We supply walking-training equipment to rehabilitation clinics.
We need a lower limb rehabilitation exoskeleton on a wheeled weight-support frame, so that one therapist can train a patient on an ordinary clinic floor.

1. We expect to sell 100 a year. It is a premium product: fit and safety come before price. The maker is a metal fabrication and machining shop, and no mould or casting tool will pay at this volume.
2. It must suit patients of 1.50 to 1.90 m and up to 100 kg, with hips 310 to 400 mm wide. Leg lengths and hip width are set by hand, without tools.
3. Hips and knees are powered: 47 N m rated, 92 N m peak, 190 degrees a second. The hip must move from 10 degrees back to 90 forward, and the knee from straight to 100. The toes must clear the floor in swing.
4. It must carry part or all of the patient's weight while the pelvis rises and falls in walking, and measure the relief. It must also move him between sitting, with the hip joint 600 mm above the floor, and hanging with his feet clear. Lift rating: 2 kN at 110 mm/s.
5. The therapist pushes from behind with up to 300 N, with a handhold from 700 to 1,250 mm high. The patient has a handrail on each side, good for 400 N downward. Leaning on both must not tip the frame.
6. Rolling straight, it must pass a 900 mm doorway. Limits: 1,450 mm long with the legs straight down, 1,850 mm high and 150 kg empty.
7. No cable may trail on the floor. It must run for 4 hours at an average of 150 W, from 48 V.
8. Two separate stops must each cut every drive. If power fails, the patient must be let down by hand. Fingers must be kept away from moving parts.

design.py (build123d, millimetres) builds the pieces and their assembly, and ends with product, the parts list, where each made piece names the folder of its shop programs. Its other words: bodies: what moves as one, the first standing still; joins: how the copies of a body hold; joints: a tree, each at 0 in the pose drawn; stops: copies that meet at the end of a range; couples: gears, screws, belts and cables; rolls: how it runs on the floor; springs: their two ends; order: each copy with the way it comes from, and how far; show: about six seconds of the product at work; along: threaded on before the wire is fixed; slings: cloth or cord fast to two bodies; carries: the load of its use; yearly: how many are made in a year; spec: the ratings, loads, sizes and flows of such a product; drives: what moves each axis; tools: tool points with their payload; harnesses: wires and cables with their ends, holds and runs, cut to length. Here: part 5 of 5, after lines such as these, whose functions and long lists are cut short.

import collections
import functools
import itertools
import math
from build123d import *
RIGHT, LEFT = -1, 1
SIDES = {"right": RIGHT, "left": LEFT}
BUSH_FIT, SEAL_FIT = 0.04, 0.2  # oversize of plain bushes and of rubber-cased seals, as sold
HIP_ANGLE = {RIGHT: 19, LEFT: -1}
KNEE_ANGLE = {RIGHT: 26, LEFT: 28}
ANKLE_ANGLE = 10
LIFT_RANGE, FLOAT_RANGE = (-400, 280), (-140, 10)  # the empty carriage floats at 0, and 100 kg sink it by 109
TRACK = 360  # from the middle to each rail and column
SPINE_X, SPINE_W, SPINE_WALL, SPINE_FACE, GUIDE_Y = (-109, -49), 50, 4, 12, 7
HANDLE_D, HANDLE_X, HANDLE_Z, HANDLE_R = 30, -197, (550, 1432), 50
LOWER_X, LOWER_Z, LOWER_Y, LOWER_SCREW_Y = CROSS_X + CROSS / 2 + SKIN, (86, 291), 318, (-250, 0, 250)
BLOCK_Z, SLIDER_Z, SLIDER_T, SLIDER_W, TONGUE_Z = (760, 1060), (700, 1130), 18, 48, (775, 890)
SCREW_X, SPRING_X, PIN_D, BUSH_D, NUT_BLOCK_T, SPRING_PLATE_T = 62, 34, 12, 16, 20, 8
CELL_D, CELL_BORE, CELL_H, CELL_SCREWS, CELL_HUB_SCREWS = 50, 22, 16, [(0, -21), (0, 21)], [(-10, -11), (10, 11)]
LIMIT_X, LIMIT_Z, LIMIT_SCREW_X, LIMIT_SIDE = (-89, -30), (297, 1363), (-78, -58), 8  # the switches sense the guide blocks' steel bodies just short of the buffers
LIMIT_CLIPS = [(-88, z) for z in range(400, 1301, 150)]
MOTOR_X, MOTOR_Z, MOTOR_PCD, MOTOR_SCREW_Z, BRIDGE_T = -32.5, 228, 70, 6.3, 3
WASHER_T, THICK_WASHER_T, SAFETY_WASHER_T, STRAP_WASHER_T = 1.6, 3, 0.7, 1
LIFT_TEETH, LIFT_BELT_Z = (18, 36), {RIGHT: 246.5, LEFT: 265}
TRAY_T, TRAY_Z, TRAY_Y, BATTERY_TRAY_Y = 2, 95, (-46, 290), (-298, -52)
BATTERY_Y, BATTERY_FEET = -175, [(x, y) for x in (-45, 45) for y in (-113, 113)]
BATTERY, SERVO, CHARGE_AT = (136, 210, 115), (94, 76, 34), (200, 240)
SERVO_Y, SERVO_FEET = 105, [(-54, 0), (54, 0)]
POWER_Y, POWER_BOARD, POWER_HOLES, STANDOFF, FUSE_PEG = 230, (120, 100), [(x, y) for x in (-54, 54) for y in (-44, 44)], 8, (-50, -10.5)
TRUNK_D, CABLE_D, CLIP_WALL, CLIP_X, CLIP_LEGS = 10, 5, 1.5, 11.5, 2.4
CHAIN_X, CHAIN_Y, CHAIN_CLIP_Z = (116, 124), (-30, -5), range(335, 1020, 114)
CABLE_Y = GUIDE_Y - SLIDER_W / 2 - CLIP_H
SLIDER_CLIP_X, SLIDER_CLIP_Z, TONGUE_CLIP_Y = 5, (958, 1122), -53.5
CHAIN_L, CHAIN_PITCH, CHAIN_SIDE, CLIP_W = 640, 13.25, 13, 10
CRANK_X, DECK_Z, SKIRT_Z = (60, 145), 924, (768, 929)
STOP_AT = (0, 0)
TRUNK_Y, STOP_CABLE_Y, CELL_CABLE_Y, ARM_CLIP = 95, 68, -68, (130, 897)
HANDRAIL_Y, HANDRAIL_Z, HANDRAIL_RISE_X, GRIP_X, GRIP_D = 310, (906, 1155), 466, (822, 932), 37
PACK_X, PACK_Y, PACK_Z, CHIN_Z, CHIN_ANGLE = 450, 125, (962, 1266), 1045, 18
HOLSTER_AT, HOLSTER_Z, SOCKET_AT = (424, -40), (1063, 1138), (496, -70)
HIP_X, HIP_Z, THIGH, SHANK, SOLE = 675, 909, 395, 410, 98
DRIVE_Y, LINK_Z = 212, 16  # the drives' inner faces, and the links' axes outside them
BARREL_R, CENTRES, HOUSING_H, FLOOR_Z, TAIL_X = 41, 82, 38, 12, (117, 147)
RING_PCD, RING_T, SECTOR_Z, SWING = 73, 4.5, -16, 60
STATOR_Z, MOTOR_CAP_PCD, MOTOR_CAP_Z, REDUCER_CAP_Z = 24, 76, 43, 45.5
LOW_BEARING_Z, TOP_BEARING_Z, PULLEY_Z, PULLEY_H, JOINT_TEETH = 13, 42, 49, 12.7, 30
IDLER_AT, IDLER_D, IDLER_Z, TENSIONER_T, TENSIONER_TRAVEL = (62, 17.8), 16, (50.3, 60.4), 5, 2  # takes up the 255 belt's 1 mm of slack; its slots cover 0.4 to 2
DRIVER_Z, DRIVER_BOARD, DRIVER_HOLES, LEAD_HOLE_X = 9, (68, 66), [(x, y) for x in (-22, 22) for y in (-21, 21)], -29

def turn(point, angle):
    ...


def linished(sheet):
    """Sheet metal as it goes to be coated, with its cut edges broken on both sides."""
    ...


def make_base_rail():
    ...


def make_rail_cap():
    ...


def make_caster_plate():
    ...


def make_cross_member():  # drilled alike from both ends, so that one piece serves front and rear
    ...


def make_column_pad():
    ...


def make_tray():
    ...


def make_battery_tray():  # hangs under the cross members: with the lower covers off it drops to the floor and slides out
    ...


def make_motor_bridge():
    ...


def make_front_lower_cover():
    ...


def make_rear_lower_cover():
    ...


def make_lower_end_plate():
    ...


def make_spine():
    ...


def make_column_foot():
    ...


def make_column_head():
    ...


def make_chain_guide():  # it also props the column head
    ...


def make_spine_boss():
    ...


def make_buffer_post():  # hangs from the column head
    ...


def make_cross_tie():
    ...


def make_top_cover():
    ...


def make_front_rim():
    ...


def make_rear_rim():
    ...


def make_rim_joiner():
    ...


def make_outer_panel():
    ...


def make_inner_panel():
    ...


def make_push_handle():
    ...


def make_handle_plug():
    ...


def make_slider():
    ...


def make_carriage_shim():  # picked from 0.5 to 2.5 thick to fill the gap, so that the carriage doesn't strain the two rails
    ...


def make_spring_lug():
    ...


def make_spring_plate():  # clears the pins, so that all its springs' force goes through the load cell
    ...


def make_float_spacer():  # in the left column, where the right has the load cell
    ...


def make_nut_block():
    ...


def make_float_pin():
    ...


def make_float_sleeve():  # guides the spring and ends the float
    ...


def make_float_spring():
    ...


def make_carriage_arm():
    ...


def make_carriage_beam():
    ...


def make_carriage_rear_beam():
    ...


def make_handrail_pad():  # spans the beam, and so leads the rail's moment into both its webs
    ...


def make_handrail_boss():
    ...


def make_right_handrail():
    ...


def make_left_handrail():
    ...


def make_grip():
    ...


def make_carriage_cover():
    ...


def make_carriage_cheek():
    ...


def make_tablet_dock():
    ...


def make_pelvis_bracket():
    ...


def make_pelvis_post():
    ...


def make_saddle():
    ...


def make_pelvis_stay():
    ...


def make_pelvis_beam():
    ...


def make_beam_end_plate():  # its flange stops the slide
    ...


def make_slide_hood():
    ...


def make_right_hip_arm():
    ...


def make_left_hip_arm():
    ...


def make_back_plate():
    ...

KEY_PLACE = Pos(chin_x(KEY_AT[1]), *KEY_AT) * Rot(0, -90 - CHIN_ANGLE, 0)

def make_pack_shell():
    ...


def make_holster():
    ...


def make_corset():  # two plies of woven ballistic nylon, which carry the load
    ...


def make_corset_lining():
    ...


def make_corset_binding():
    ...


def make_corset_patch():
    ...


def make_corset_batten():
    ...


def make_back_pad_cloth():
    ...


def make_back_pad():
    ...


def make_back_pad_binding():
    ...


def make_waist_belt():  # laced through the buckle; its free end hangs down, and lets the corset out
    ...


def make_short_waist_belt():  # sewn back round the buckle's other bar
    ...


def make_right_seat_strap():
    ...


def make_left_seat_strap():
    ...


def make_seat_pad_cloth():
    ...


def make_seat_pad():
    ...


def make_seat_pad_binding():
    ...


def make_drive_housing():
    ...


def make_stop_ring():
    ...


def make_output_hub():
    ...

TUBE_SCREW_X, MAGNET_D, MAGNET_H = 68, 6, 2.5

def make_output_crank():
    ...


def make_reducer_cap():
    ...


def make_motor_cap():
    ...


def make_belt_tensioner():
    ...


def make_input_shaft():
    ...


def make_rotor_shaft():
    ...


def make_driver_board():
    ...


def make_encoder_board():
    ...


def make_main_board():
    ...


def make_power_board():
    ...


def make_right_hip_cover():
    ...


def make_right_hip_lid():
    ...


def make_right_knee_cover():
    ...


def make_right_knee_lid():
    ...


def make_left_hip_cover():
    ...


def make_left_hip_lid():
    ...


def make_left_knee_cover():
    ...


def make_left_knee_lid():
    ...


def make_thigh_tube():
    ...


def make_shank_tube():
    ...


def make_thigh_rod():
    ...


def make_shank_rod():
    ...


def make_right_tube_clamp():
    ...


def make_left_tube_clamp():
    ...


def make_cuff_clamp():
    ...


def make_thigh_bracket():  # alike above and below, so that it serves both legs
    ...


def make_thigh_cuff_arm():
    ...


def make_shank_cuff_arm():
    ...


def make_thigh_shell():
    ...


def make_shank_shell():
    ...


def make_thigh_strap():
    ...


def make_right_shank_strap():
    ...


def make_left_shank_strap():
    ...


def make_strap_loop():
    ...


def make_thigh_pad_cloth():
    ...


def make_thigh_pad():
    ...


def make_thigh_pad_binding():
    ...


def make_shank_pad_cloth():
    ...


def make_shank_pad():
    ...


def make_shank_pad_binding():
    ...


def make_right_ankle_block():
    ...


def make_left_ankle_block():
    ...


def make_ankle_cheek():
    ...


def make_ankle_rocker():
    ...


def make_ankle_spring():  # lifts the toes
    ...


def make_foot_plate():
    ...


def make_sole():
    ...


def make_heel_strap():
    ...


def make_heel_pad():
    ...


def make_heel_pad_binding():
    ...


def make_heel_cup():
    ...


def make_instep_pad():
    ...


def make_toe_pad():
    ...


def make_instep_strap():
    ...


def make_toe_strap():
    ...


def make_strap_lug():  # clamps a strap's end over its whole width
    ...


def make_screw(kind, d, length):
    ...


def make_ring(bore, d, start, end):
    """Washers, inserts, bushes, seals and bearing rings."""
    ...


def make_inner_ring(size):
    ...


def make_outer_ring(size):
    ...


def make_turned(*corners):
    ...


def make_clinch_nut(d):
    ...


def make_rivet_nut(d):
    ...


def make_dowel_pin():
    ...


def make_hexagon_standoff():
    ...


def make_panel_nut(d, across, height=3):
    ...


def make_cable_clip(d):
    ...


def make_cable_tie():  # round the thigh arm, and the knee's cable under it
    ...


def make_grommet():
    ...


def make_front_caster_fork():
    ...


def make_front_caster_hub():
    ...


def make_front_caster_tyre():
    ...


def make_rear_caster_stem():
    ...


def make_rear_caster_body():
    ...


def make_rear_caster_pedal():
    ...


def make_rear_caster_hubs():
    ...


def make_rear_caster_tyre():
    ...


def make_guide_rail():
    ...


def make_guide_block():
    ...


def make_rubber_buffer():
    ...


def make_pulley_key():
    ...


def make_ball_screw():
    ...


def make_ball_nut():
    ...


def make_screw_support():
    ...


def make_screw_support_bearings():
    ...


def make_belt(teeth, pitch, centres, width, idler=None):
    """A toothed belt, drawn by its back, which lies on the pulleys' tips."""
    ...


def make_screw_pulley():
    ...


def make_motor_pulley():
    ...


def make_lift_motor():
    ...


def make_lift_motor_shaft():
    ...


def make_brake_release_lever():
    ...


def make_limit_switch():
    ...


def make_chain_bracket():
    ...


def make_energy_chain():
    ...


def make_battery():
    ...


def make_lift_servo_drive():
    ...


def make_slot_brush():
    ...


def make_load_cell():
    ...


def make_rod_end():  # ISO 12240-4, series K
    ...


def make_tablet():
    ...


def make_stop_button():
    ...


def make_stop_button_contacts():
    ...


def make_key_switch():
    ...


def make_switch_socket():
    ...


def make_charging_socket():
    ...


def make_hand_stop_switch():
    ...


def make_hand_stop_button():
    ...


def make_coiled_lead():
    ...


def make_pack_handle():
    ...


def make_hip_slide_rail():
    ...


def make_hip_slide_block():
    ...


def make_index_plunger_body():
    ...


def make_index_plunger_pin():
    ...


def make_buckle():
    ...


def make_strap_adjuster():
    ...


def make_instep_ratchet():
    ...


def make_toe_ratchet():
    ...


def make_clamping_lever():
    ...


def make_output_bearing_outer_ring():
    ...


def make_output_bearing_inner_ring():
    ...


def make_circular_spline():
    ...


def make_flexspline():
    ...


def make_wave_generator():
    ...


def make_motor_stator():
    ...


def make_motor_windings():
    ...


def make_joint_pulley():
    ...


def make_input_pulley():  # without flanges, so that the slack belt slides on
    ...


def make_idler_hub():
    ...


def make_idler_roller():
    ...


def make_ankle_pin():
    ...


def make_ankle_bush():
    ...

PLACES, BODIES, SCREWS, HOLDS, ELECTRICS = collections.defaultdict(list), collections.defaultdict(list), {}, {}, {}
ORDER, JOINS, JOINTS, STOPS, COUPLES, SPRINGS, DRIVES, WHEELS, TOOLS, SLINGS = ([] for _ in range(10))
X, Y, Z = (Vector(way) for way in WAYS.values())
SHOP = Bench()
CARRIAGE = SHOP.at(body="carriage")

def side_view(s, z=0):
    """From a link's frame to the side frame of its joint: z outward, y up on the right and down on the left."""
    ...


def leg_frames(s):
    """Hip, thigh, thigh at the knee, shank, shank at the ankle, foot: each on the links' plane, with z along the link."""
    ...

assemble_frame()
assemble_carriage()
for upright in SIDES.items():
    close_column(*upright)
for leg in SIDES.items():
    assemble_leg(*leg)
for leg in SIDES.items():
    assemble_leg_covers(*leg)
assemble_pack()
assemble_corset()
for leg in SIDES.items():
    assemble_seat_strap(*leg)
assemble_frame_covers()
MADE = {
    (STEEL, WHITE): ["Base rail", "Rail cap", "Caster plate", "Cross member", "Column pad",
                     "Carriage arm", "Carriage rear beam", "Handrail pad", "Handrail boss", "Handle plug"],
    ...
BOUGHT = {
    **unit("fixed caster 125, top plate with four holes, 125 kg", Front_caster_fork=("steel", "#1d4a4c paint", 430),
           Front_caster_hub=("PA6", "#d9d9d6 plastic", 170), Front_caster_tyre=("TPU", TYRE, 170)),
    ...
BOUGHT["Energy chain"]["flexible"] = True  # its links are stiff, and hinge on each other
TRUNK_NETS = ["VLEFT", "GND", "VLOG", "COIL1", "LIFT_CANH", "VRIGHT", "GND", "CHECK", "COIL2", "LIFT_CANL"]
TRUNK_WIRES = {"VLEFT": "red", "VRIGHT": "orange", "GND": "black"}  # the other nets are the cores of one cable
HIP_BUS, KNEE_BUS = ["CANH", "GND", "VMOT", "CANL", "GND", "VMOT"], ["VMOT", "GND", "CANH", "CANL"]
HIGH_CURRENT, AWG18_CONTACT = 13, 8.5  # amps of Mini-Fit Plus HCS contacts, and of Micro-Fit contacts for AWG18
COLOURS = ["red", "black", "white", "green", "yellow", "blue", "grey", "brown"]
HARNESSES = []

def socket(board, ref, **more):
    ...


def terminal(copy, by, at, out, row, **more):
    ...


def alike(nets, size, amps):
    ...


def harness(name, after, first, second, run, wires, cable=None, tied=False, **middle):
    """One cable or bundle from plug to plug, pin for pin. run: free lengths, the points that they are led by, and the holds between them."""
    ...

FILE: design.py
def wire_base():
    power, after, battery_end = "Power board-1", "@lift motor", BATTERY_Y + BATTERY[1] / 2

    def servo(by, x, y):
        return terminal("Lift servo drive-1", by, (x, SERVO_Y + y, TRAY_Z + SERVO[2]), Z, X)

    def motor(x, z):
        return terminal("Lift motor-1", "lead", (MOTOR_X + x, 30, MOTOR_Z + z), Y, X)

    harness("Battery", after, terminal("Battery-1", "XT60", (20, battery_end, 175), Y, Z), socket(power, "J1"),
            [320, (20, 40, 185), (-30, 150, 190)], [("GND", "AWG12 silicone black", 30), ("VBAT", "AWG12 silicone red", 30)])
    harness("Charging", after, socket(power, "J5"), terminal("Charging socket-1", "solder", (12 - LOWER_X, *CHARGE_AT), X, Y, pitch=6),
            [200, (-55, 225, 235)], [("GND", "AWG18 silicone black", 3), ("CHARGER", "AWG18 silicone red", 3)])
    harness("Lift supply", after, socket(power, "J2"), servo("pluggable 5.08 2", 30, 26), [135, (32, 175, 175)], [("GND", "AWG16 silicone black", 10), ("VLIFT", "AWG16 silicone red", 10)])
    harness("Lift bus", after, socket(power, "J4"), servo("JST XH 4", 32, 4), [140, (58, 150, 160)], alike(["LIFT_LOGIC", "GND", "LIFT_CANH", "LIFT_CANL"], "AWG24", 0.3))
    harness("Lift motor", after, motor(0, -25), servo("pluggable 5.08 3", -30, -22), [95], alike("UVW", "AWG16 silicone", 10))
    harness("Lift brake", after, motor(14, -55), servo("JST XH 2", -8, -26), [75], alike(["BRAKE+", "BRAKE-"], "AWG22", 0.2))
    harness("Lift encoder", after, motor(22, -38), servo("JST PH 4", 13, -5), [110], alike(["ENCODER_5V", "ENCODER_0V", "DATA+", "DATA-"], "", 0.1), "4x0.14 screened cable")
    flank, clips = TRACK + GUIDE_Y - (SPINE_W + LIMIT_SIDE) / 2, [f"spine {z}" for _, z in LIMIT_CLIPS[::-1]]
    down = [77, clips[0], *[step for clip in clips[1:] for step in (150.5, clip)], 430, (-92, 325, 262), (-60, 270, 235), (-25, 170, 215)]
    for name, z, plug, run in (("Lower", LIMIT_Z[0], servo("JST PH 3", -38, 26), [335, (-110, 330, 270), (-70, 280, 228), (-50, 170, 205)]), ("Upper", LIMIT_Z[1], servo("JST PA 3", -20, 26), down)):
        harness(f"{name} limit", "@left ball screw", terminal(f"Limit switch-{LIMIT_Z.index(z) + 1}", "lead", (LIMIT_X[0], flank, z), -X, Z), plug, run,
                alike(["LIMIT_24V", "LIMIT_0V", f"{name.upper()}_LIMIT"], "", 0.02), "3x0.25 cable")


def wire_carriage():
    main, after, key = "Main board-1", HOLDS["pelvis cell"]["by"], SHOP.at(KEY_PLACE)
    column, (right, left) = [f"column {z}" for z in CHAIN_CLIP_Z], ([f"{side} slider {z}" for z in SLIDER_CLIP_Z] for side in SIDES)
    loop = (CHAIN_X[0] / 2, TRACK + CABLE_Y, 1350)  # an upside-down U between the column and the slider
    colours = iter(COLOURS[2:])
    harness("Trunk", after, socket("Power board-1", "J3", amps=HIGH_CURRENT), socket(main, "J1", amps=HIGH_CURRENT, fitted_in_place=True),
            [295, (55, 245, 205), (102, 310, 245), (110, 336, 285), column[0], *[step for clip in column[1:] for step in (CHAIN_CLIP_Z.step + 0.5, clip)], CHAIN_L, loop, left[1], SLIDER_CLIP_Z[1] - SLIDER_CLIP_Z[0] + 0.5, left[0],
             78, (6, 334, 920), "left tongue", 160, (45, 262, 890), "left arm", 300, (195, 190, 905), (225, 110, 922), "beam trunk", 220, (385, TRUNK_Y, 920), "pelvis trunk", 125],
            [(net, f"AWG16 silicone {TRUNK_WIRES[net]}", 10) if net in TRUNK_WIRES else (net, next(colours), 0.5) for net in TRUNK_NETS], "6x0.25 chain cable", tied=True, chain=True, between=(column[-1], left[1]))
    way = Vector(turn((1, 0), 135))
    harness("Load cell", after, terminal("Load cell-1", "lead", Vector(SCREW_X, -TRACK, SLIDER_Z[1] - CELL_H / 2) + way * CELL_D / 2, -X, Z), socket(main, "J7", fitted_in_place=True),
            [192, right[0], 84, (-6, -336, 920), "right tongue", 170, (40, -262, 890), "right arm", 330, (195, -180, 905), (225, -85, 925), "beam cell", 220, (385, CELL_CABLE_Y, 920), "pelvis cell", 130],
            alike(["+3V3", "CELL_P", "CELL_N", "GND"], "", 0.01), "4x0.14 screened cable")
    harness("Stop button", "@carriage cover", terminal("Stop button contacts-1", "ferrule", (STOP_AT[0] + 19, STOP_AT[1], DECK_Z - 38), X, Y, pitch=4.5), socket(main, "J5"),
            [295, "beam stop", 216, (385, STOP_CABLE_Y, 920), "pelvis stop", 140], alike(["KEY", "LOOP1", "KEY", "LOOP2"], "", 0.3), "4x0.25 cable")
    harness("Key switch", "@carriage cover", terminal("Key switch-1", "solder", key.point(0, 0, -16), key.way(-Z), Y, pitch=5), socket(main, "J4"),
            [160, (480, -30, 1040), (465, -10, 1100)], alike(["VLOG", "KEY"], "AWG22 silicone", 0.5))
    harness("Hand switch", "@carriage cover", terminal("Switch socket-1", "lead", (*SOCKET_AT, PACK_Z[1] - 12), -Z, Y, pitch=1.5), socket(main, "J6"),
            [125, (468, -45, 1215)], alike(["LOOP1", "STOP1", "LOOP2", "STOP2"], "AWG24 silicone", 0.3))


def wire_drive(joint):
    bench, driver, encoder, windings, last = ELECTRICS[joint].values()
    lead = terminal(windings, "lead", bench.point(CENTRES + LEAD_HOLE_X, 0, STATOR_Z - 5), bench.way(-Z), bench.way(Y), pitch=2)
    harness(f"{joint.capitalize()} motor", last, lead, socket(driver, "J3", amps=AWG18_CONTACT, fitted_in_place=True), [65, bench.point(54, -3, 0), bench.point(66, -14, -12)], alike("UVW", "AWG18 silicone", 7.2))
    harness(f"{joint.capitalize()} encoder", last, socket(encoder, "J1"), socket(driver, "J4"), [25, bench.point(58, 6, -13)],
            alike(["+3V3", "GND", "SCK", "MISO", "MOSI", "CS_JOINT"], "AWG30 silicone", 0.02))


def leg_bus(nets, size, rail="VMOT"):
    wires = {"VMOT": (rail, f"{size} silicone red", 5), "GND": ("GND", f"{size} silicone black", 5), "CANH": ("CANH", "AWG26 silicone yellow", 0.05), "CANL": ("CANL", "AWG26 silicone green", 0.05)}
    return [wires[net] for net in nets]


def wire_leg(side, s):
    hip, knee = ELECTRICS[f"{side} hip"], ELECTRICS[f"{side} knee"]
    thigh = SHOP.at(leg_frames(s)[1] * side_view(s, -LINK_Z))
    harness(f"{side.title()} hip bus", f"@{side} hip cover", socket("Main board-1", "J2" if s == LEFT else "J3", keyed="its length"), socket(hip["driver"], "J1", fitted_in_place=True),
            [120, f"{side} pack port", 135, (524, s * 178, 1068), f"{side} hip inlet", 85, hip["bench"].point(112, 0, -15)],
            leg_bus(HIP_BUS, "AWG20", f"V{side.upper()}>VMOT"), cover="braid", between=(f"{side} pack port", f"{side} hip inlet"))
    harness(f"{side.title()} knee bus", f"@{side} knee cover", *(socket(drive["driver"], "J2", amps=AWG18_CONTACT, fitted_in_place=True) for drive in (hip, knee)),
            [48 if s == LEFT else 42, f"{side} hip outlet", 310, thigh.point(-150, s * 50, -5), thigh.point(-130, s * 140, 5), f"{side} thigh",
             260, thigh.point(-48, s * 185, 20), thigh.point(-95, s * 255, 5), f"{side} knee inlet", 80 if s == LEFT else 75], leg_bus(KNEE_BUS, "AWG18"), cover="braid", between=(f"{side} hip outlet", f"{side} knee inlet"))


wire_base()
wire_carriage()
for drive in ELECTRICS:
    wire_drive(drive)
for leg in SIDES.items():
    wire_leg(*leg)


def copies(piece, shape):
    return [place * shape for place in PLACES[piece]]


if __name__ == "__main__":
    assembly = Compound(children=[
        *copies("Base rail", make_base_rail()),  # Base rail
        *copies("Cross member", make_cross_member()),  # Cross member
        *copies("Rail cap", make_rail_cap()),  # Rail cap
        *copies("Caster plate", make_caster_plate()),  # Caster plate
        *copies("Column pad", make_column_pad()),  # Column pad
        *copies("Rivet nut M6", make_rivet_nut(6)),  # Rivet nut M6
        *copies("Rivet nut M4", make_rivet_nut(4)),  # Rivet nut M4
        *copies("Front caster fork", make_front_caster_fork()),  # Front caster fork
        *copies("Front caster hub", make_front_caster_hub()),  # Front caster hub
        *copies("Front caster tyre", make_front_caster_tyre()),  # Front caster tyre
        *copies("Rear caster stem", make_rear_caster_stem()),  # Rear caster stem
        *copies("Rear caster body", make_rear_caster_body()),  # Rear caster body
        *copies("Rear caster pedal", make_rear_caster_pedal()),  # Rear caster pedal
        *copies("Rear caster hubs", make_rear_caster_hubs()),  # Rear caster hubs
        *copies("Rear caster tyre", make_rear_caster_tyre()),  # Rear caster tyre
        *copies("Tray", make_tray()),  # Tray
        *copies("Clinch nut M4", make_clinch_nut(4)),  # Clinch nut M4
        *copies("Clinch standoff", make_ring(3, 4.2, 0, STANDOFF)),  # Clinch standoff
        *copies("Battery", make_battery()),  # Battery
        *copies("Battery tray", make_battery_tray()),  # Battery tray
        *copies("Lift servo drive", make_lift_servo_drive()),  # Lift servo drive
        *copies("Power board", make_power_board()),  # Power board
        *copies("Motor bridge", make_motor_bridge()),  # Motor bridge
        *copies("Clinch nut M5", make_clinch_nut(5)),  # Clinch nut M5
        *copies("Lift motor", make_lift_motor()),  # Lift motor
        *copies("Lift motor shaft", make_lift_motor_shaft()),  # Lift motor shaft
        *copies("Motor pulley", make_motor_pulley()),  # Motor pulley
        *copies("Thick washer", make_ring(6.4, 17, 0, THICK_WASHER_T)),  # Thick washer
        *copies("Column foot", make_column_foot()),  # Column foot
        *copies("Spine", make_spine()),  # Spine
        *copies("Chain guide", make_chain_guide()),  # Chain guide
        *copies("Column head", make_column_head()),  # Column head
        *copies("Buffer post", make_buffer_post()),  # Buffer post
        *copies("Spine boss", make_spine_boss()),  # Spine boss
        *copies("Guide rail", make_guide_rail()),  # Guide rail
        *copies("Guide block", make_guide_block()),  # Guide block
        *copies("Rubber buffer", make_rubber_buffer()),  # Rubber buffer
        *copies("Slider", make_slider()),  # Slider
        *copies("Limit switch", make_limit_switch()),  # Limit switch
        *copies("Nut block", make_nut_block()),  # Nut block
        *copies("Float bush", make_ring(PIN_D, BUSH_D + BUSH_FIT, 0, NUT_BLOCK_T)),  # Float bush
        *copies("Float pin", make_float_pin()),  # Float pin
        *copies("Large washer", make_ring(6.4, 18, 0, WASHER_T)),  # Large washer
        *copies("Float sleeve", make_float_sleeve()),  # Float sleeve
        *copies("Float spring", make_float_spring()),  # Float spring
        *copies("Spring lug", make_spring_lug()),  # Spring lug
        *copies("Spring plate", make_spring_plate()),  # Spring plate
        *copies("Float spacer", make_float_spacer()),  # Float spacer
        *copies("Ball screw", make_ball_screw()),  # Ball screw
        *copies("Ball nut", make_ball_nut()),  # Ball nut
        *copies("Pulley key", make_pulley_key()),  # Pulley key
        *copies("Screw pulley", make_screw_pulley()),  # Screw pulley
        *copies("Bearing 6001 outer ring", make_outer_ring(6001)),  # Bearing 6001 outer ring
        *copies("Bearing 6001 inner ring", make_inner_ring(6001)),  # Bearing 6001 inner ring
        *copies("Screw support", make_screw_support()),  # Screw support
        *copies("Screw support bearings", make_screw_support_bearings()),  # Screw support bearings
        *copies("Lock nut", make_ring(15, 23, 0, 8)),  # Lock nut
        *copies("Lift belt", make_belt(LIFT_TEETH, 5, math.hypot(TRACK, SCREW_X - MOTOR_X), 15)),  # Lift belt
        *copies("Trunk clip", make_cable_clip(TRUNK_D)),  # Trunk clip
        *copies("Chain bracket", make_chain_bracket()),  # Chain bracket
        *copies("Energy chain", make_energy_chain()),  # Energy chain
        *copies("Inner panel", linished(make_inner_panel())),  # Inner panel
        *copies("Slot brush", make_slot_brush()),  # Slot brush
        *copies("Outer panel", linished(make_outer_panel())),  # Outer panel
        *copies("Cross tie", make_cross_tie()),  # Cross tie
        *copies("Front rim", linished(make_front_rim())),  # Front rim
        *copies("Push handle", make_push_handle()),  # Push handle
        *copies("Handle plug", make_handle_plug()),  # Handle plug
        *copies("Rear rim", linished(make_rear_rim())),  # Rear rim
        *copies("Rim joiner", make_rim_joiner()),  # Rim joiner
        *copies("Carriage arm", linished(make_carriage_arm())),  # Carriage arm
        *copies("Carriage beam", make_carriage_beam()),  # Carriage beam
        *copies("Carriage rear beam", make_carriage_rear_beam()),  # Carriage rear beam
        *copies("Handrail pad", make_handrail_pad()),  # Handrail pad
        *copies("Pelvis bracket", linished(make_pelvis_bracket())),  # Pelvis bracket
        *copies("Carriage shim", make_carriage_shim()),  # Carriage shim
        *copies("Pelvis post", make_pelvis_post()),  # Pelvis post
        *copies("Saddle", make_saddle()),  # Saddle
        *copies("Pelvis beam", make_pelvis_beam()),  # Pelvis beam
        *copies("Pelvis stay", make_pelvis_stay()),  # Pelvis stay
        *copies("Rod end", make_rod_end()),  # Rod end
        *copies("Rod end nut", make_panel_nut(10, 16, 5)),  # Rod end nut
        *copies("Load cell", make_load_cell()),  # Load cell
        *copies("Back plate", linished(make_back_plate())),  # Back plate
        *copies("Hexagon standoff", make_hexagon_standoff()),  # Hexagon standoff
        *copies("Main board", make_main_board()),  # Main board
        *copies("Cable clip", make_cable_clip(CABLE_D)),  # Cable clip
        *copies("Hip slide rail", make_hip_slide_rail()),  # Hip slide rail
        *copies("Hip slide block", make_hip_slide_block()),  # Hip slide block
        *copies("Slide hood", make_slide_hood()),  # Slide hood
        *copies("Safety washer", make_ring(6.4, 10, 0, SAFETY_WASHER_T)),  # Safety washer
        *copies("Right hip arm", make_right_hip_arm()),  # Right hip arm
        *copies("Beam end plate", make_beam_end_plate()),  # Beam end plate
        *copies("Index plunger body", make_index_plunger_body()),  # Index plunger body
        *copies("Index plunger pin", make_index_plunger_pin()),  # Index plunger pin
        *copies("Drive housing", make_drive_housing()),  # Drive housing
        *copies("Dowel pin", make_dowel_pin()),  # Dowel pin
        *copies("Output bearing outer ring", make_output_bearing_outer_ring()),  # Output bearing outer ring
        *copies("Output bearing inner ring", make_output_bearing_inner_ring()),  # Output bearing inner ring
        *copies("Stop ring", make_stop_ring()),  # Stop ring
        *copies("Output seal", make_ring(45, 55 + SEAL_FIT, -RING_T, -0.5)),  # Output seal
        *copies("Output hub", make_output_hub()),  # Output hub
        *copies("Bearing 685 outer ring", make_outer_ring(685)),  # Bearing 685 outer ring
        *copies("Bearing 685 inner ring", make_inner_ring(685)),  # Bearing 685 inner ring
        *copies("Output crank", make_output_crank()),  # Output crank
        *copies("Encoder magnet", make_ring(0, MAGNET_D, 0, MAGNET_H)),  # Encoder magnet
        *copies("Flexspline", make_flexspline()),  # Flexspline
        *copies("Circular spline", make_circular_spline()),  # Circular spline
        *copies("Input shaft", make_input_shaft()),  # Input shaft
        *copies("Wave generator", make_wave_generator()),  # Wave generator
        *copies("Reducer cap", make_reducer_cap()),  # Reducer cap
        *copies("Bearing 688 outer ring", make_outer_ring(688)),  # Bearing 688 outer ring
        *copies("Bearing 688 inner ring", make_inner_ring(688)),  # Bearing 688 inner ring
        *copies("Motor stator", make_motor_stator()),  # Motor stator
        *copies("Motor windings", make_motor_windings()),  # Motor windings
        *copies("Rotor shaft", make_rotor_shaft()),  # Rotor shaft
        *copies("Motor rotor", make_ring(40, 49.8, 0, 14)),  # Motor rotor
        *copies("Motor cap", make_motor_cap()),  # Motor cap
        *copies("Joint pulley", make_joint_pulley()),  # Joint pulley
        *copies("Input pulley", make_input_pulley()),  # Input pulley
        *copies("Belt tensioner", make_belt_tensioner()),  # Belt tensioner
        *copies("Idler hub", make_idler_hub()),  # Idler hub
        *copies("Idler roller", make_idler_roller()),  # Idler roller
        *copies("Joint belt", make_belt((JOINT_TEETH, JOINT_TEETH), 3, CENTRES, 9, IDLER_AT)),  # Joint belt
        *copies("Driver board", make_driver_board()),  # Driver board
        *copies("Encoder board", make_encoder_board()),  # Encoder board
        *copies("Thigh tube", make_thigh_tube()),  # Thigh tube
        *copies("Thigh bracket", make_thigh_bracket()),  # Thigh bracket
        *copies("Cuff clamp", make_cuff_clamp()),  # Cuff clamp
        *copies("Thigh cuff arm", make_thigh_cuff_arm()),  # Thigh cuff arm
        *copies("Right tube clamp", make_right_tube_clamp()),  # Right tube clamp
        *copies("Thigh rod", make_thigh_rod()),  # Thigh rod
        *copies("Shank rod", make_shank_rod()),  # Shank rod
        *copies("Clamping lever", make_clamping_lever()),  # Clamping lever
        *copies("Shank tube", make_shank_tube()),  # Shank tube
        *copies("Shank cuff arm", make_shank_cuff_arm()),  # Shank cuff arm
        *copies("Right ankle block", make_right_ankle_block()),  # Right ankle block
        *copies("Ankle rocker", make_ankle_rocker()),  # Ankle rocker
        *copies("Ankle bush", make_ankle_bush()),  # Ankle bush
        *copies("Ankle spring", make_ankle_spring()),  # Ankle spring
        *copies("Ankle cheek", make_ankle_cheek()),  # Ankle cheek
        *copies("Ankle pin", make_ankle_pin()),  # Ankle pin
        *copies("Foot plate", make_foot_plate()),  # Foot plate
        *copies("Sole", make_sole()),  # Sole
        *copies("Heel strap", make_heel_strap()),  # Heel strap
        *copies("Heel pad", make_heel_pad()),  # Heel pad
        *copies("Heel pad binding", make_heel_pad_binding()),  # Heel pad binding
        *copies("Sleeve nut", make_turned((2, -7), (2.5, -7), (2.5, 0), (5, 0), (5, 1.2), (0, 1.2), (0, 0), (2, 0))),  # Sleeve nut
        *copies("Heel cup", make_heel_cup()),  # Heel cup
        *copies("Instep ratchet", make_instep_ratchet()),  # Instep ratchet
        *copies("Instep strap", make_instep_strap()),  # Instep strap
        *copies("Instep pad", make_instep_pad()),  # Instep pad
        *copies("Toe ratchet", make_toe_ratchet()),  # Toe ratchet
        *copies("Toe strap", make_toe_strap()),  # Toe strap
        *copies("Toe pad", make_toe_pad()),  # Toe pad
        *copies("Strap lug", make_strap_lug()),  # Strap lug
        *copies("Strap washer", make_ring(4.3, 12, 0, STRAP_WASHER_T)),  # Strap washer
        *copies("Left hip arm", make_left_hip_arm()),  # Left hip arm
        *copies("Left tube clamp", make_left_tube_clamp()),  # Left tube clamp
        *copies("Left ankle block", make_left_ankle_block()),  # Left ankle block
        *copies("Right hip cover", make_right_hip_cover()),  # Right hip cover
        *copies("Insert M3", make_ring(3, 4, -6, 0)),  # Insert M3
        *copies("Grommet", make_grommet()),  # Grommet
        *copies("Cable tie", make_cable_tie()),  # Cable tie
        *copies("Right knee cover", make_right_knee_cover()),  # Right knee cover
        *copies("Right hip lid", make_right_hip_lid()),  # Right hip lid
        *copies("Right knee lid", make_right_knee_lid()),  # Right knee lid
        *copies("Thigh shell", make_thigh_shell()),  # Thigh shell
        *copies("Thigh pad cloth", make_thigh_pad_cloth()),  # Thigh pad cloth
        *copies("Thigh pad", make_thigh_pad()),  # Thigh pad
        *copies("Thigh pad binding", make_thigh_pad_binding()),  # Thigh pad binding
        *copies("Buckle", make_buckle()),  # Buckle
        *copies("Thigh strap", make_thigh_strap()),  # Thigh strap
        *copies("Shank shell", make_shank_shell()),  # Shank shell
        *copies("Shank pad cloth", make_shank_pad_cloth()),  # Shank pad cloth
        *copies("Shank pad", make_shank_pad()),  # Shank pad
        *copies("Shank pad binding", make_shank_pad_binding()),  # Shank pad binding
        *copies("Right shank strap", make_right_shank_strap()),  # Right shank strap
        *copies("Left shank strap", make_left_shank_strap()),  # Left shank strap
        *copies("Strap loop", make_strap_loop()),  # Strap loop

        *copies("Left hip cover", make_left_hip_cover()),  # Left hip cover
        *copies("Left knee cover", make_left_knee_cover()),  # Left knee cover
        *copies("Left hip lid", make_left_hip_lid()),  # Left hip lid
        *copies("Left knee lid", make_left_knee_lid()),  # Left knee lid
        *copies("Carriage cover", linished(make_carriage_cover())),  # Carriage cover
        *copies("Carriage cheek", linished(make_carriage_cheek())),  # Carriage cheek
        *copies("Stop button", make_stop_button()),  # Stop button
        *copies("Stop button nut", make_panel_nut(22, 27)),  # Stop button nut
        *copies("Stop button contacts", make_stop_button_contacts()),  # Stop button contacts
        *copies("Tablet dock", make_tablet_dock()),  # Tablet dock
        *copies("Tablet", make_tablet()),  # Tablet
        *copies("Right handrail", make_right_handrail()),  # Right handrail
        *copies("Handrail boss", make_handrail_boss()),  # Handrail boss
        *copies("Grip", make_grip()),  # Grip
        *copies("Left handrail", make_left_handrail()),  # Left handrail
        *copies("Pack shell", make_pack_shell()),  # Pack shell
        *copies("Insert M4", make_ring(4, 5, -8, 0)),  # Insert M4
        *copies("Holster", make_holster()),  # Holster
        *copies("Pack handle", make_pack_handle()),  # Pack handle
        *copies("Key switch", make_key_switch()),  # Key switch
        *copies("Key switch nut", make_panel_nut(12, 15)),  # Key switch nut
        *copies("Switch socket", make_switch_socket()),  # Switch socket
        *copies("Socket nut", make_panel_nut(8, 11)),  # Socket nut
        *copies("Hand stop switch", make_hand_stop_switch()),  # Hand stop switch
        *copies("Hand stop button", make_hand_stop_button()),  # Hand stop button
        *copies("Coiled lead", make_coiled_lead()),  # Coiled lead
        *copies("Corset", make_corset()),  # Corset
        *copies("Corset lining", make_corset_lining()),  # Corset lining
        *copies("Corset binding", make_corset_binding()),  # Corset binding
        *copies("Corset patch", make_corset_patch()),  # Corset patch
        *copies("Right seat strap", make_right_seat_strap()),  # Right seat strap
        *copies("Left seat strap", make_left_seat_strap()),  # Left seat strap
        *copies("Seat pad cloth", make_seat_pad_cloth()),  # Seat pad cloth
        *copies("Seat pad", make_seat_pad()),  # Seat pad
        *copies("Seat pad binding", make_seat_pad_binding()),  # Seat pad binding
        *copies("Strap adjuster", make_strap_adjuster()),  # Strap adjuster
        *copies("Sling buckle", make_buckle()),  # Sling buckle
        *copies("Waist belt", make_waist_belt()),  # Waist belt
        *copies("Short waist belt", make_short_waist_belt()),  # Short waist belt
        *copies("Corset batten", make_corset_batten()),  # Corset batten
        *copies("Back pad cloth", make_back_pad_cloth()),  # Back pad cloth
        *copies("Back pad", make_back_pad()),  # Back pad
        *copies("Back pad binding", make_back_pad_binding()),  # Back pad binding
        *copies("Front lower cover", linished(make_front_lower_cover())),  # Front lower cover
        *copies("Lower end plate", make_lower_end_plate()),  # Lower end plate
        *copies("Top cover", linished(make_top_cover())),  # Top cover
        *copies("Rear lower cover", linished(make_rear_lower_cover())),  # Rear lower cover
        *copies("Charging socket", make_charging_socket()),  # Charging socket
        *copies("Charging socket nut", make_panel_nut(16, 19)),  # Charging socket nut
        *copies("Brake release lever", make_brake_release_lever()),  # Brake release lever
        *copies("Button screw M3x6", make_screw("Button", 3, 6)),  # Button screw M3x6
        *copies("Button screw M3x10", make_screw("Button", 3, 10)),  # Button screw M3x10
        *copies("Button screw M3x12", make_screw("Button", 3, 12)),  # Button screw M3x12
        *copies("Button screw M3x16", make_screw("Button", 3, 16)),  # Button screw M3x16
        *copies("Button screw M4x6", make_screw("Button", 4, 6)),  # Button screw M4x6
        *copies("Button screw M4x8", make_screw("Button", 4, 8)),  # Button screw M4x8
        *copies("Button screw M4x10", make_screw("Button", 4, 10)),  # Button screw M4x10
        *copies("Button screw M4x12", make_screw("Button", 4, 12)),  # Button screw M4x12
        *copies("Button screw M4x16", make_screw("Button", 4, 16)),  # Button screw M4x16
        *copies("Button screw M5x8", make_screw("Button", 5, 8)),  # Button screw M5x8
        *copies("Button screw M5x10", make_screw("Button", 5, 10)),  # Button screw M5x10
        *copies("Button screw M5x12", make_screw("Button", 5, 12)),  # Button screw M5x12
        *copies("Button screw M5x14", make_screw("Button", 5, 14)),  # Button screw M5x14
        *copies("Button screw M6x10", make_screw("Button", 6, 10)),  # Button screw M6x10
        *copies("Button screw M6x12", make_screw("Button", 6, 12)),  # Button screw M6x12
        *copies("Button screw M6x14", make_screw("Button", 6, 14)),  # Button screw M6x14
        *copies("Button screw M6x16", make_screw("Button", 6, 16)),  # Button screw M6x16
        *copies("Button screw M6x25", make_screw("Button", 6, 25)),  # Button screw M6x25
        *copies("Cap screw M3x10", make_screw("Cap", 3, 10)),  # Cap screw M3x10
        *copies("Cap screw M3x20", make_screw("Cap", 3, 20)),  # Cap screw M3x20
        *copies("Cap screw M3x35", make_screw("Cap", 3, 35)),  # Cap screw M3x35
        *copies("Cap screw M4x20", make_screw("Cap", 4, 20)),  # Cap screw M4x20
        *copies("Cap screw M5x12", make_screw("Cap", 5, 12)),  # Cap screw M5x12
        *copies("Cap screw M5x16", make_screw("Cap", 5, 16)),  # Cap screw M5x16
        *copies("Cap screw M5x20", make_screw("Cap", 5, 20)),  # Cap screw M5x20
        *copies("Cap screw M5x25", make_screw("Cap", 5, 25)),  # Cap screw M5x25
        *copies("Cap screw M6x12", make_screw("Cap", 6, 12)),  # Cap screw M6x12
        *copies("Cap screw M6x14", make_screw("Cap", 6, 14)),  # Cap screw M6x14
        *copies("Cap screw M6x20", make_screw("Cap", 6, 20)),  # Cap screw M6x20
        *copies("Cap screw M6x25", make_screw("Cap", 6, 25)),  # Cap screw M6x25
        *copies("Cap screw M6x30", make_screw("Cap", 6, 30)),  # Cap screw M6x30
        *copies("Cap screw M8x16", make_screw("Cap", 8, 16)),  # Cap screw M8x16
        *copies("Cap screw M8x20", make_screw("Cap", 8, 20)),  # Cap screw M8x20
        *copies("Cap screw M8x30", make_screw("Cap", 8, 30)),  # Cap screw M8x30
        *copies("Cap screw M10x30", make_screw("Cap", 10, 30)),  # Cap screw M10x30
        *copies("Cap screw M10x45", make_screw("Cap", 10, 45)),  # Cap screw M10x45
        *copies("Cap screw M10x130", make_screw("Cap", 10, 130)),  # Cap screw M10x130
        *copies("Countersunk screw M4x12", make_screw("Countersunk", 4, 12)),  # Countersunk screw M4x12
        *copies("Countersunk screw M5x10", make_screw("Countersunk", 5, 10)),  # Countersunk screw M5x10
        *copies("Countersunk screw M5x12", make_screw("Countersunk", 5, 12)),  # Countersunk screw M5x12
        *copies("Countersunk screw M6x20", make_screw("Countersunk", 6, 20)),  # Countersunk screw M6x20
        *copies("Countersunk screw M8x45", make_screw("Countersunk", 8, 45)),  # Countersunk screw M8x45
        *copies("Set screw M3x6", make_screw("Set", 3, 6)),  # Set screw M3x6
        *copies("Set screw M4x8", make_screw("Set", 4, 8)),  # Set screw M4x8
        *copies("Set screw M6x10", make_screw("Set", 6, 10)),  # Set screw M6x10
        *copies("Set screw M6x16", make_screw("Set", 6, 16)),  # Set screw M6x16
        *copies("Set screw M6x20", make_screw("Set", 6, 20)),  # Set screw M6x20
    ])


def stance(lift, sink, right, left, **more):
    """Joint values for a height of the lift, the float's sink, and each leg's flexion of hip, knee and ankle."""
    legs = {f"{side} {joint}": angle - drawn for (side, s), leg in zip(SIDES.items(), (right, left))
            for joint, angle, drawn in zip(("hip", "knee", "ankle"), leg, (HIP_ANGLE[s], KNEE_ANGLE[s], ANKLE_ANGLE))}
    return {"lift": lift, "float": -sink, **legs, **more}


STANCE, PUSH_OFF, SWINGING, HEEL_STRIKE = (2, 6, 4), (-10, 12, 16), (22, 55, 15), (24, 14, 0)
STANDING, CROUCHING, SITTING = (5, 12, 7), (50, 62, 12), (85, 95, 10)

product = {
    "name": "Gait training exoskeleton with weight-support frame",
    "yearly": 100,
    "pieces": {**{piece: {"folder": piece.lower().replace(" ", "_"), "material": material, "finish": finish} for (material, finish), pieces in MADE.items() for piece in pieces}, **BOUGHT},
    "bodies": dict(BODIES),
    "joins": JOINS,
    "joints": JOINTS,
    "stops": STOPS,
    "couples": COUPLES,
    "springs": SPRINGS,
    "slings": SLINGS,
    "drives": DRIVES,
    "tools": [{"on": "Pelvis beam-1", "at": [HIP_X, 0, HIP_Z], "payload_kg": 100}, *TOOLS],
    "rolls": {"along": [1, 0, 0], "wheels": WHEELS},
    "order": ORDER,
    "harnesses": HARNESSES,
    "show": [
        {"move": stance(95, 40, STANCE, SWINGING, roll=170), "seconds": 1.4},
        {"move": stance(95, 80, PUSH_OFF, HEEL_STRIKE, roll=360), "seconds": 0.6},
        {"move": stance(95, 40, SWINGING, STANCE, roll=550), "seconds": 0.7},
        {"move": stance(95, 80, HEEL_STRIKE, PUSH_OFF, roll=740), "seconds": 0.6},
        {"move": stance(70, 60, STANDING, STANDING, roll=820), "seconds": 0.6},
        {"move": stance(-10, 80, CROUCHING, CROUCHING), "seconds": 1.3},
        {"move": stance(-270, 60, SITTING, SITTING), "seconds": 3.0},
        {"move": stance(-10, 80, CROUCHING, CROUCHING), "seconds": 3.0},
        {"move": stance(70, 60, STANDING, STANDING), "seconds": 1.3},
    ],
    "carries": [{"on": ["Seat pad-1", "Seat pad-2"], "newtons": 1000}],
    "spec": {"grams": 117000, "volts": 48, "watts": 150, "run_hours": 4,
             "loads": [{"on": "Right handrail-1", "newtons": 400, "way": [0, 0, -1], "at": [GRIP_X[0], -HANDRAIL_Y, HANDRAIL_Z[1]]},
                       {"on": "Push handle-1", "newtons": 300, "way": [1, 0, 0], "at": [HANDLE_X, -TRACK, sum(HANDLE_Z) / 2]}],
             "work": [{"drive": "lift", "by": "motor", "out": "lift", "travel": LIFT_RANGE[1] - LIFT_RANGE[0], "newtons": 1000, "rated": 2000}]},
}
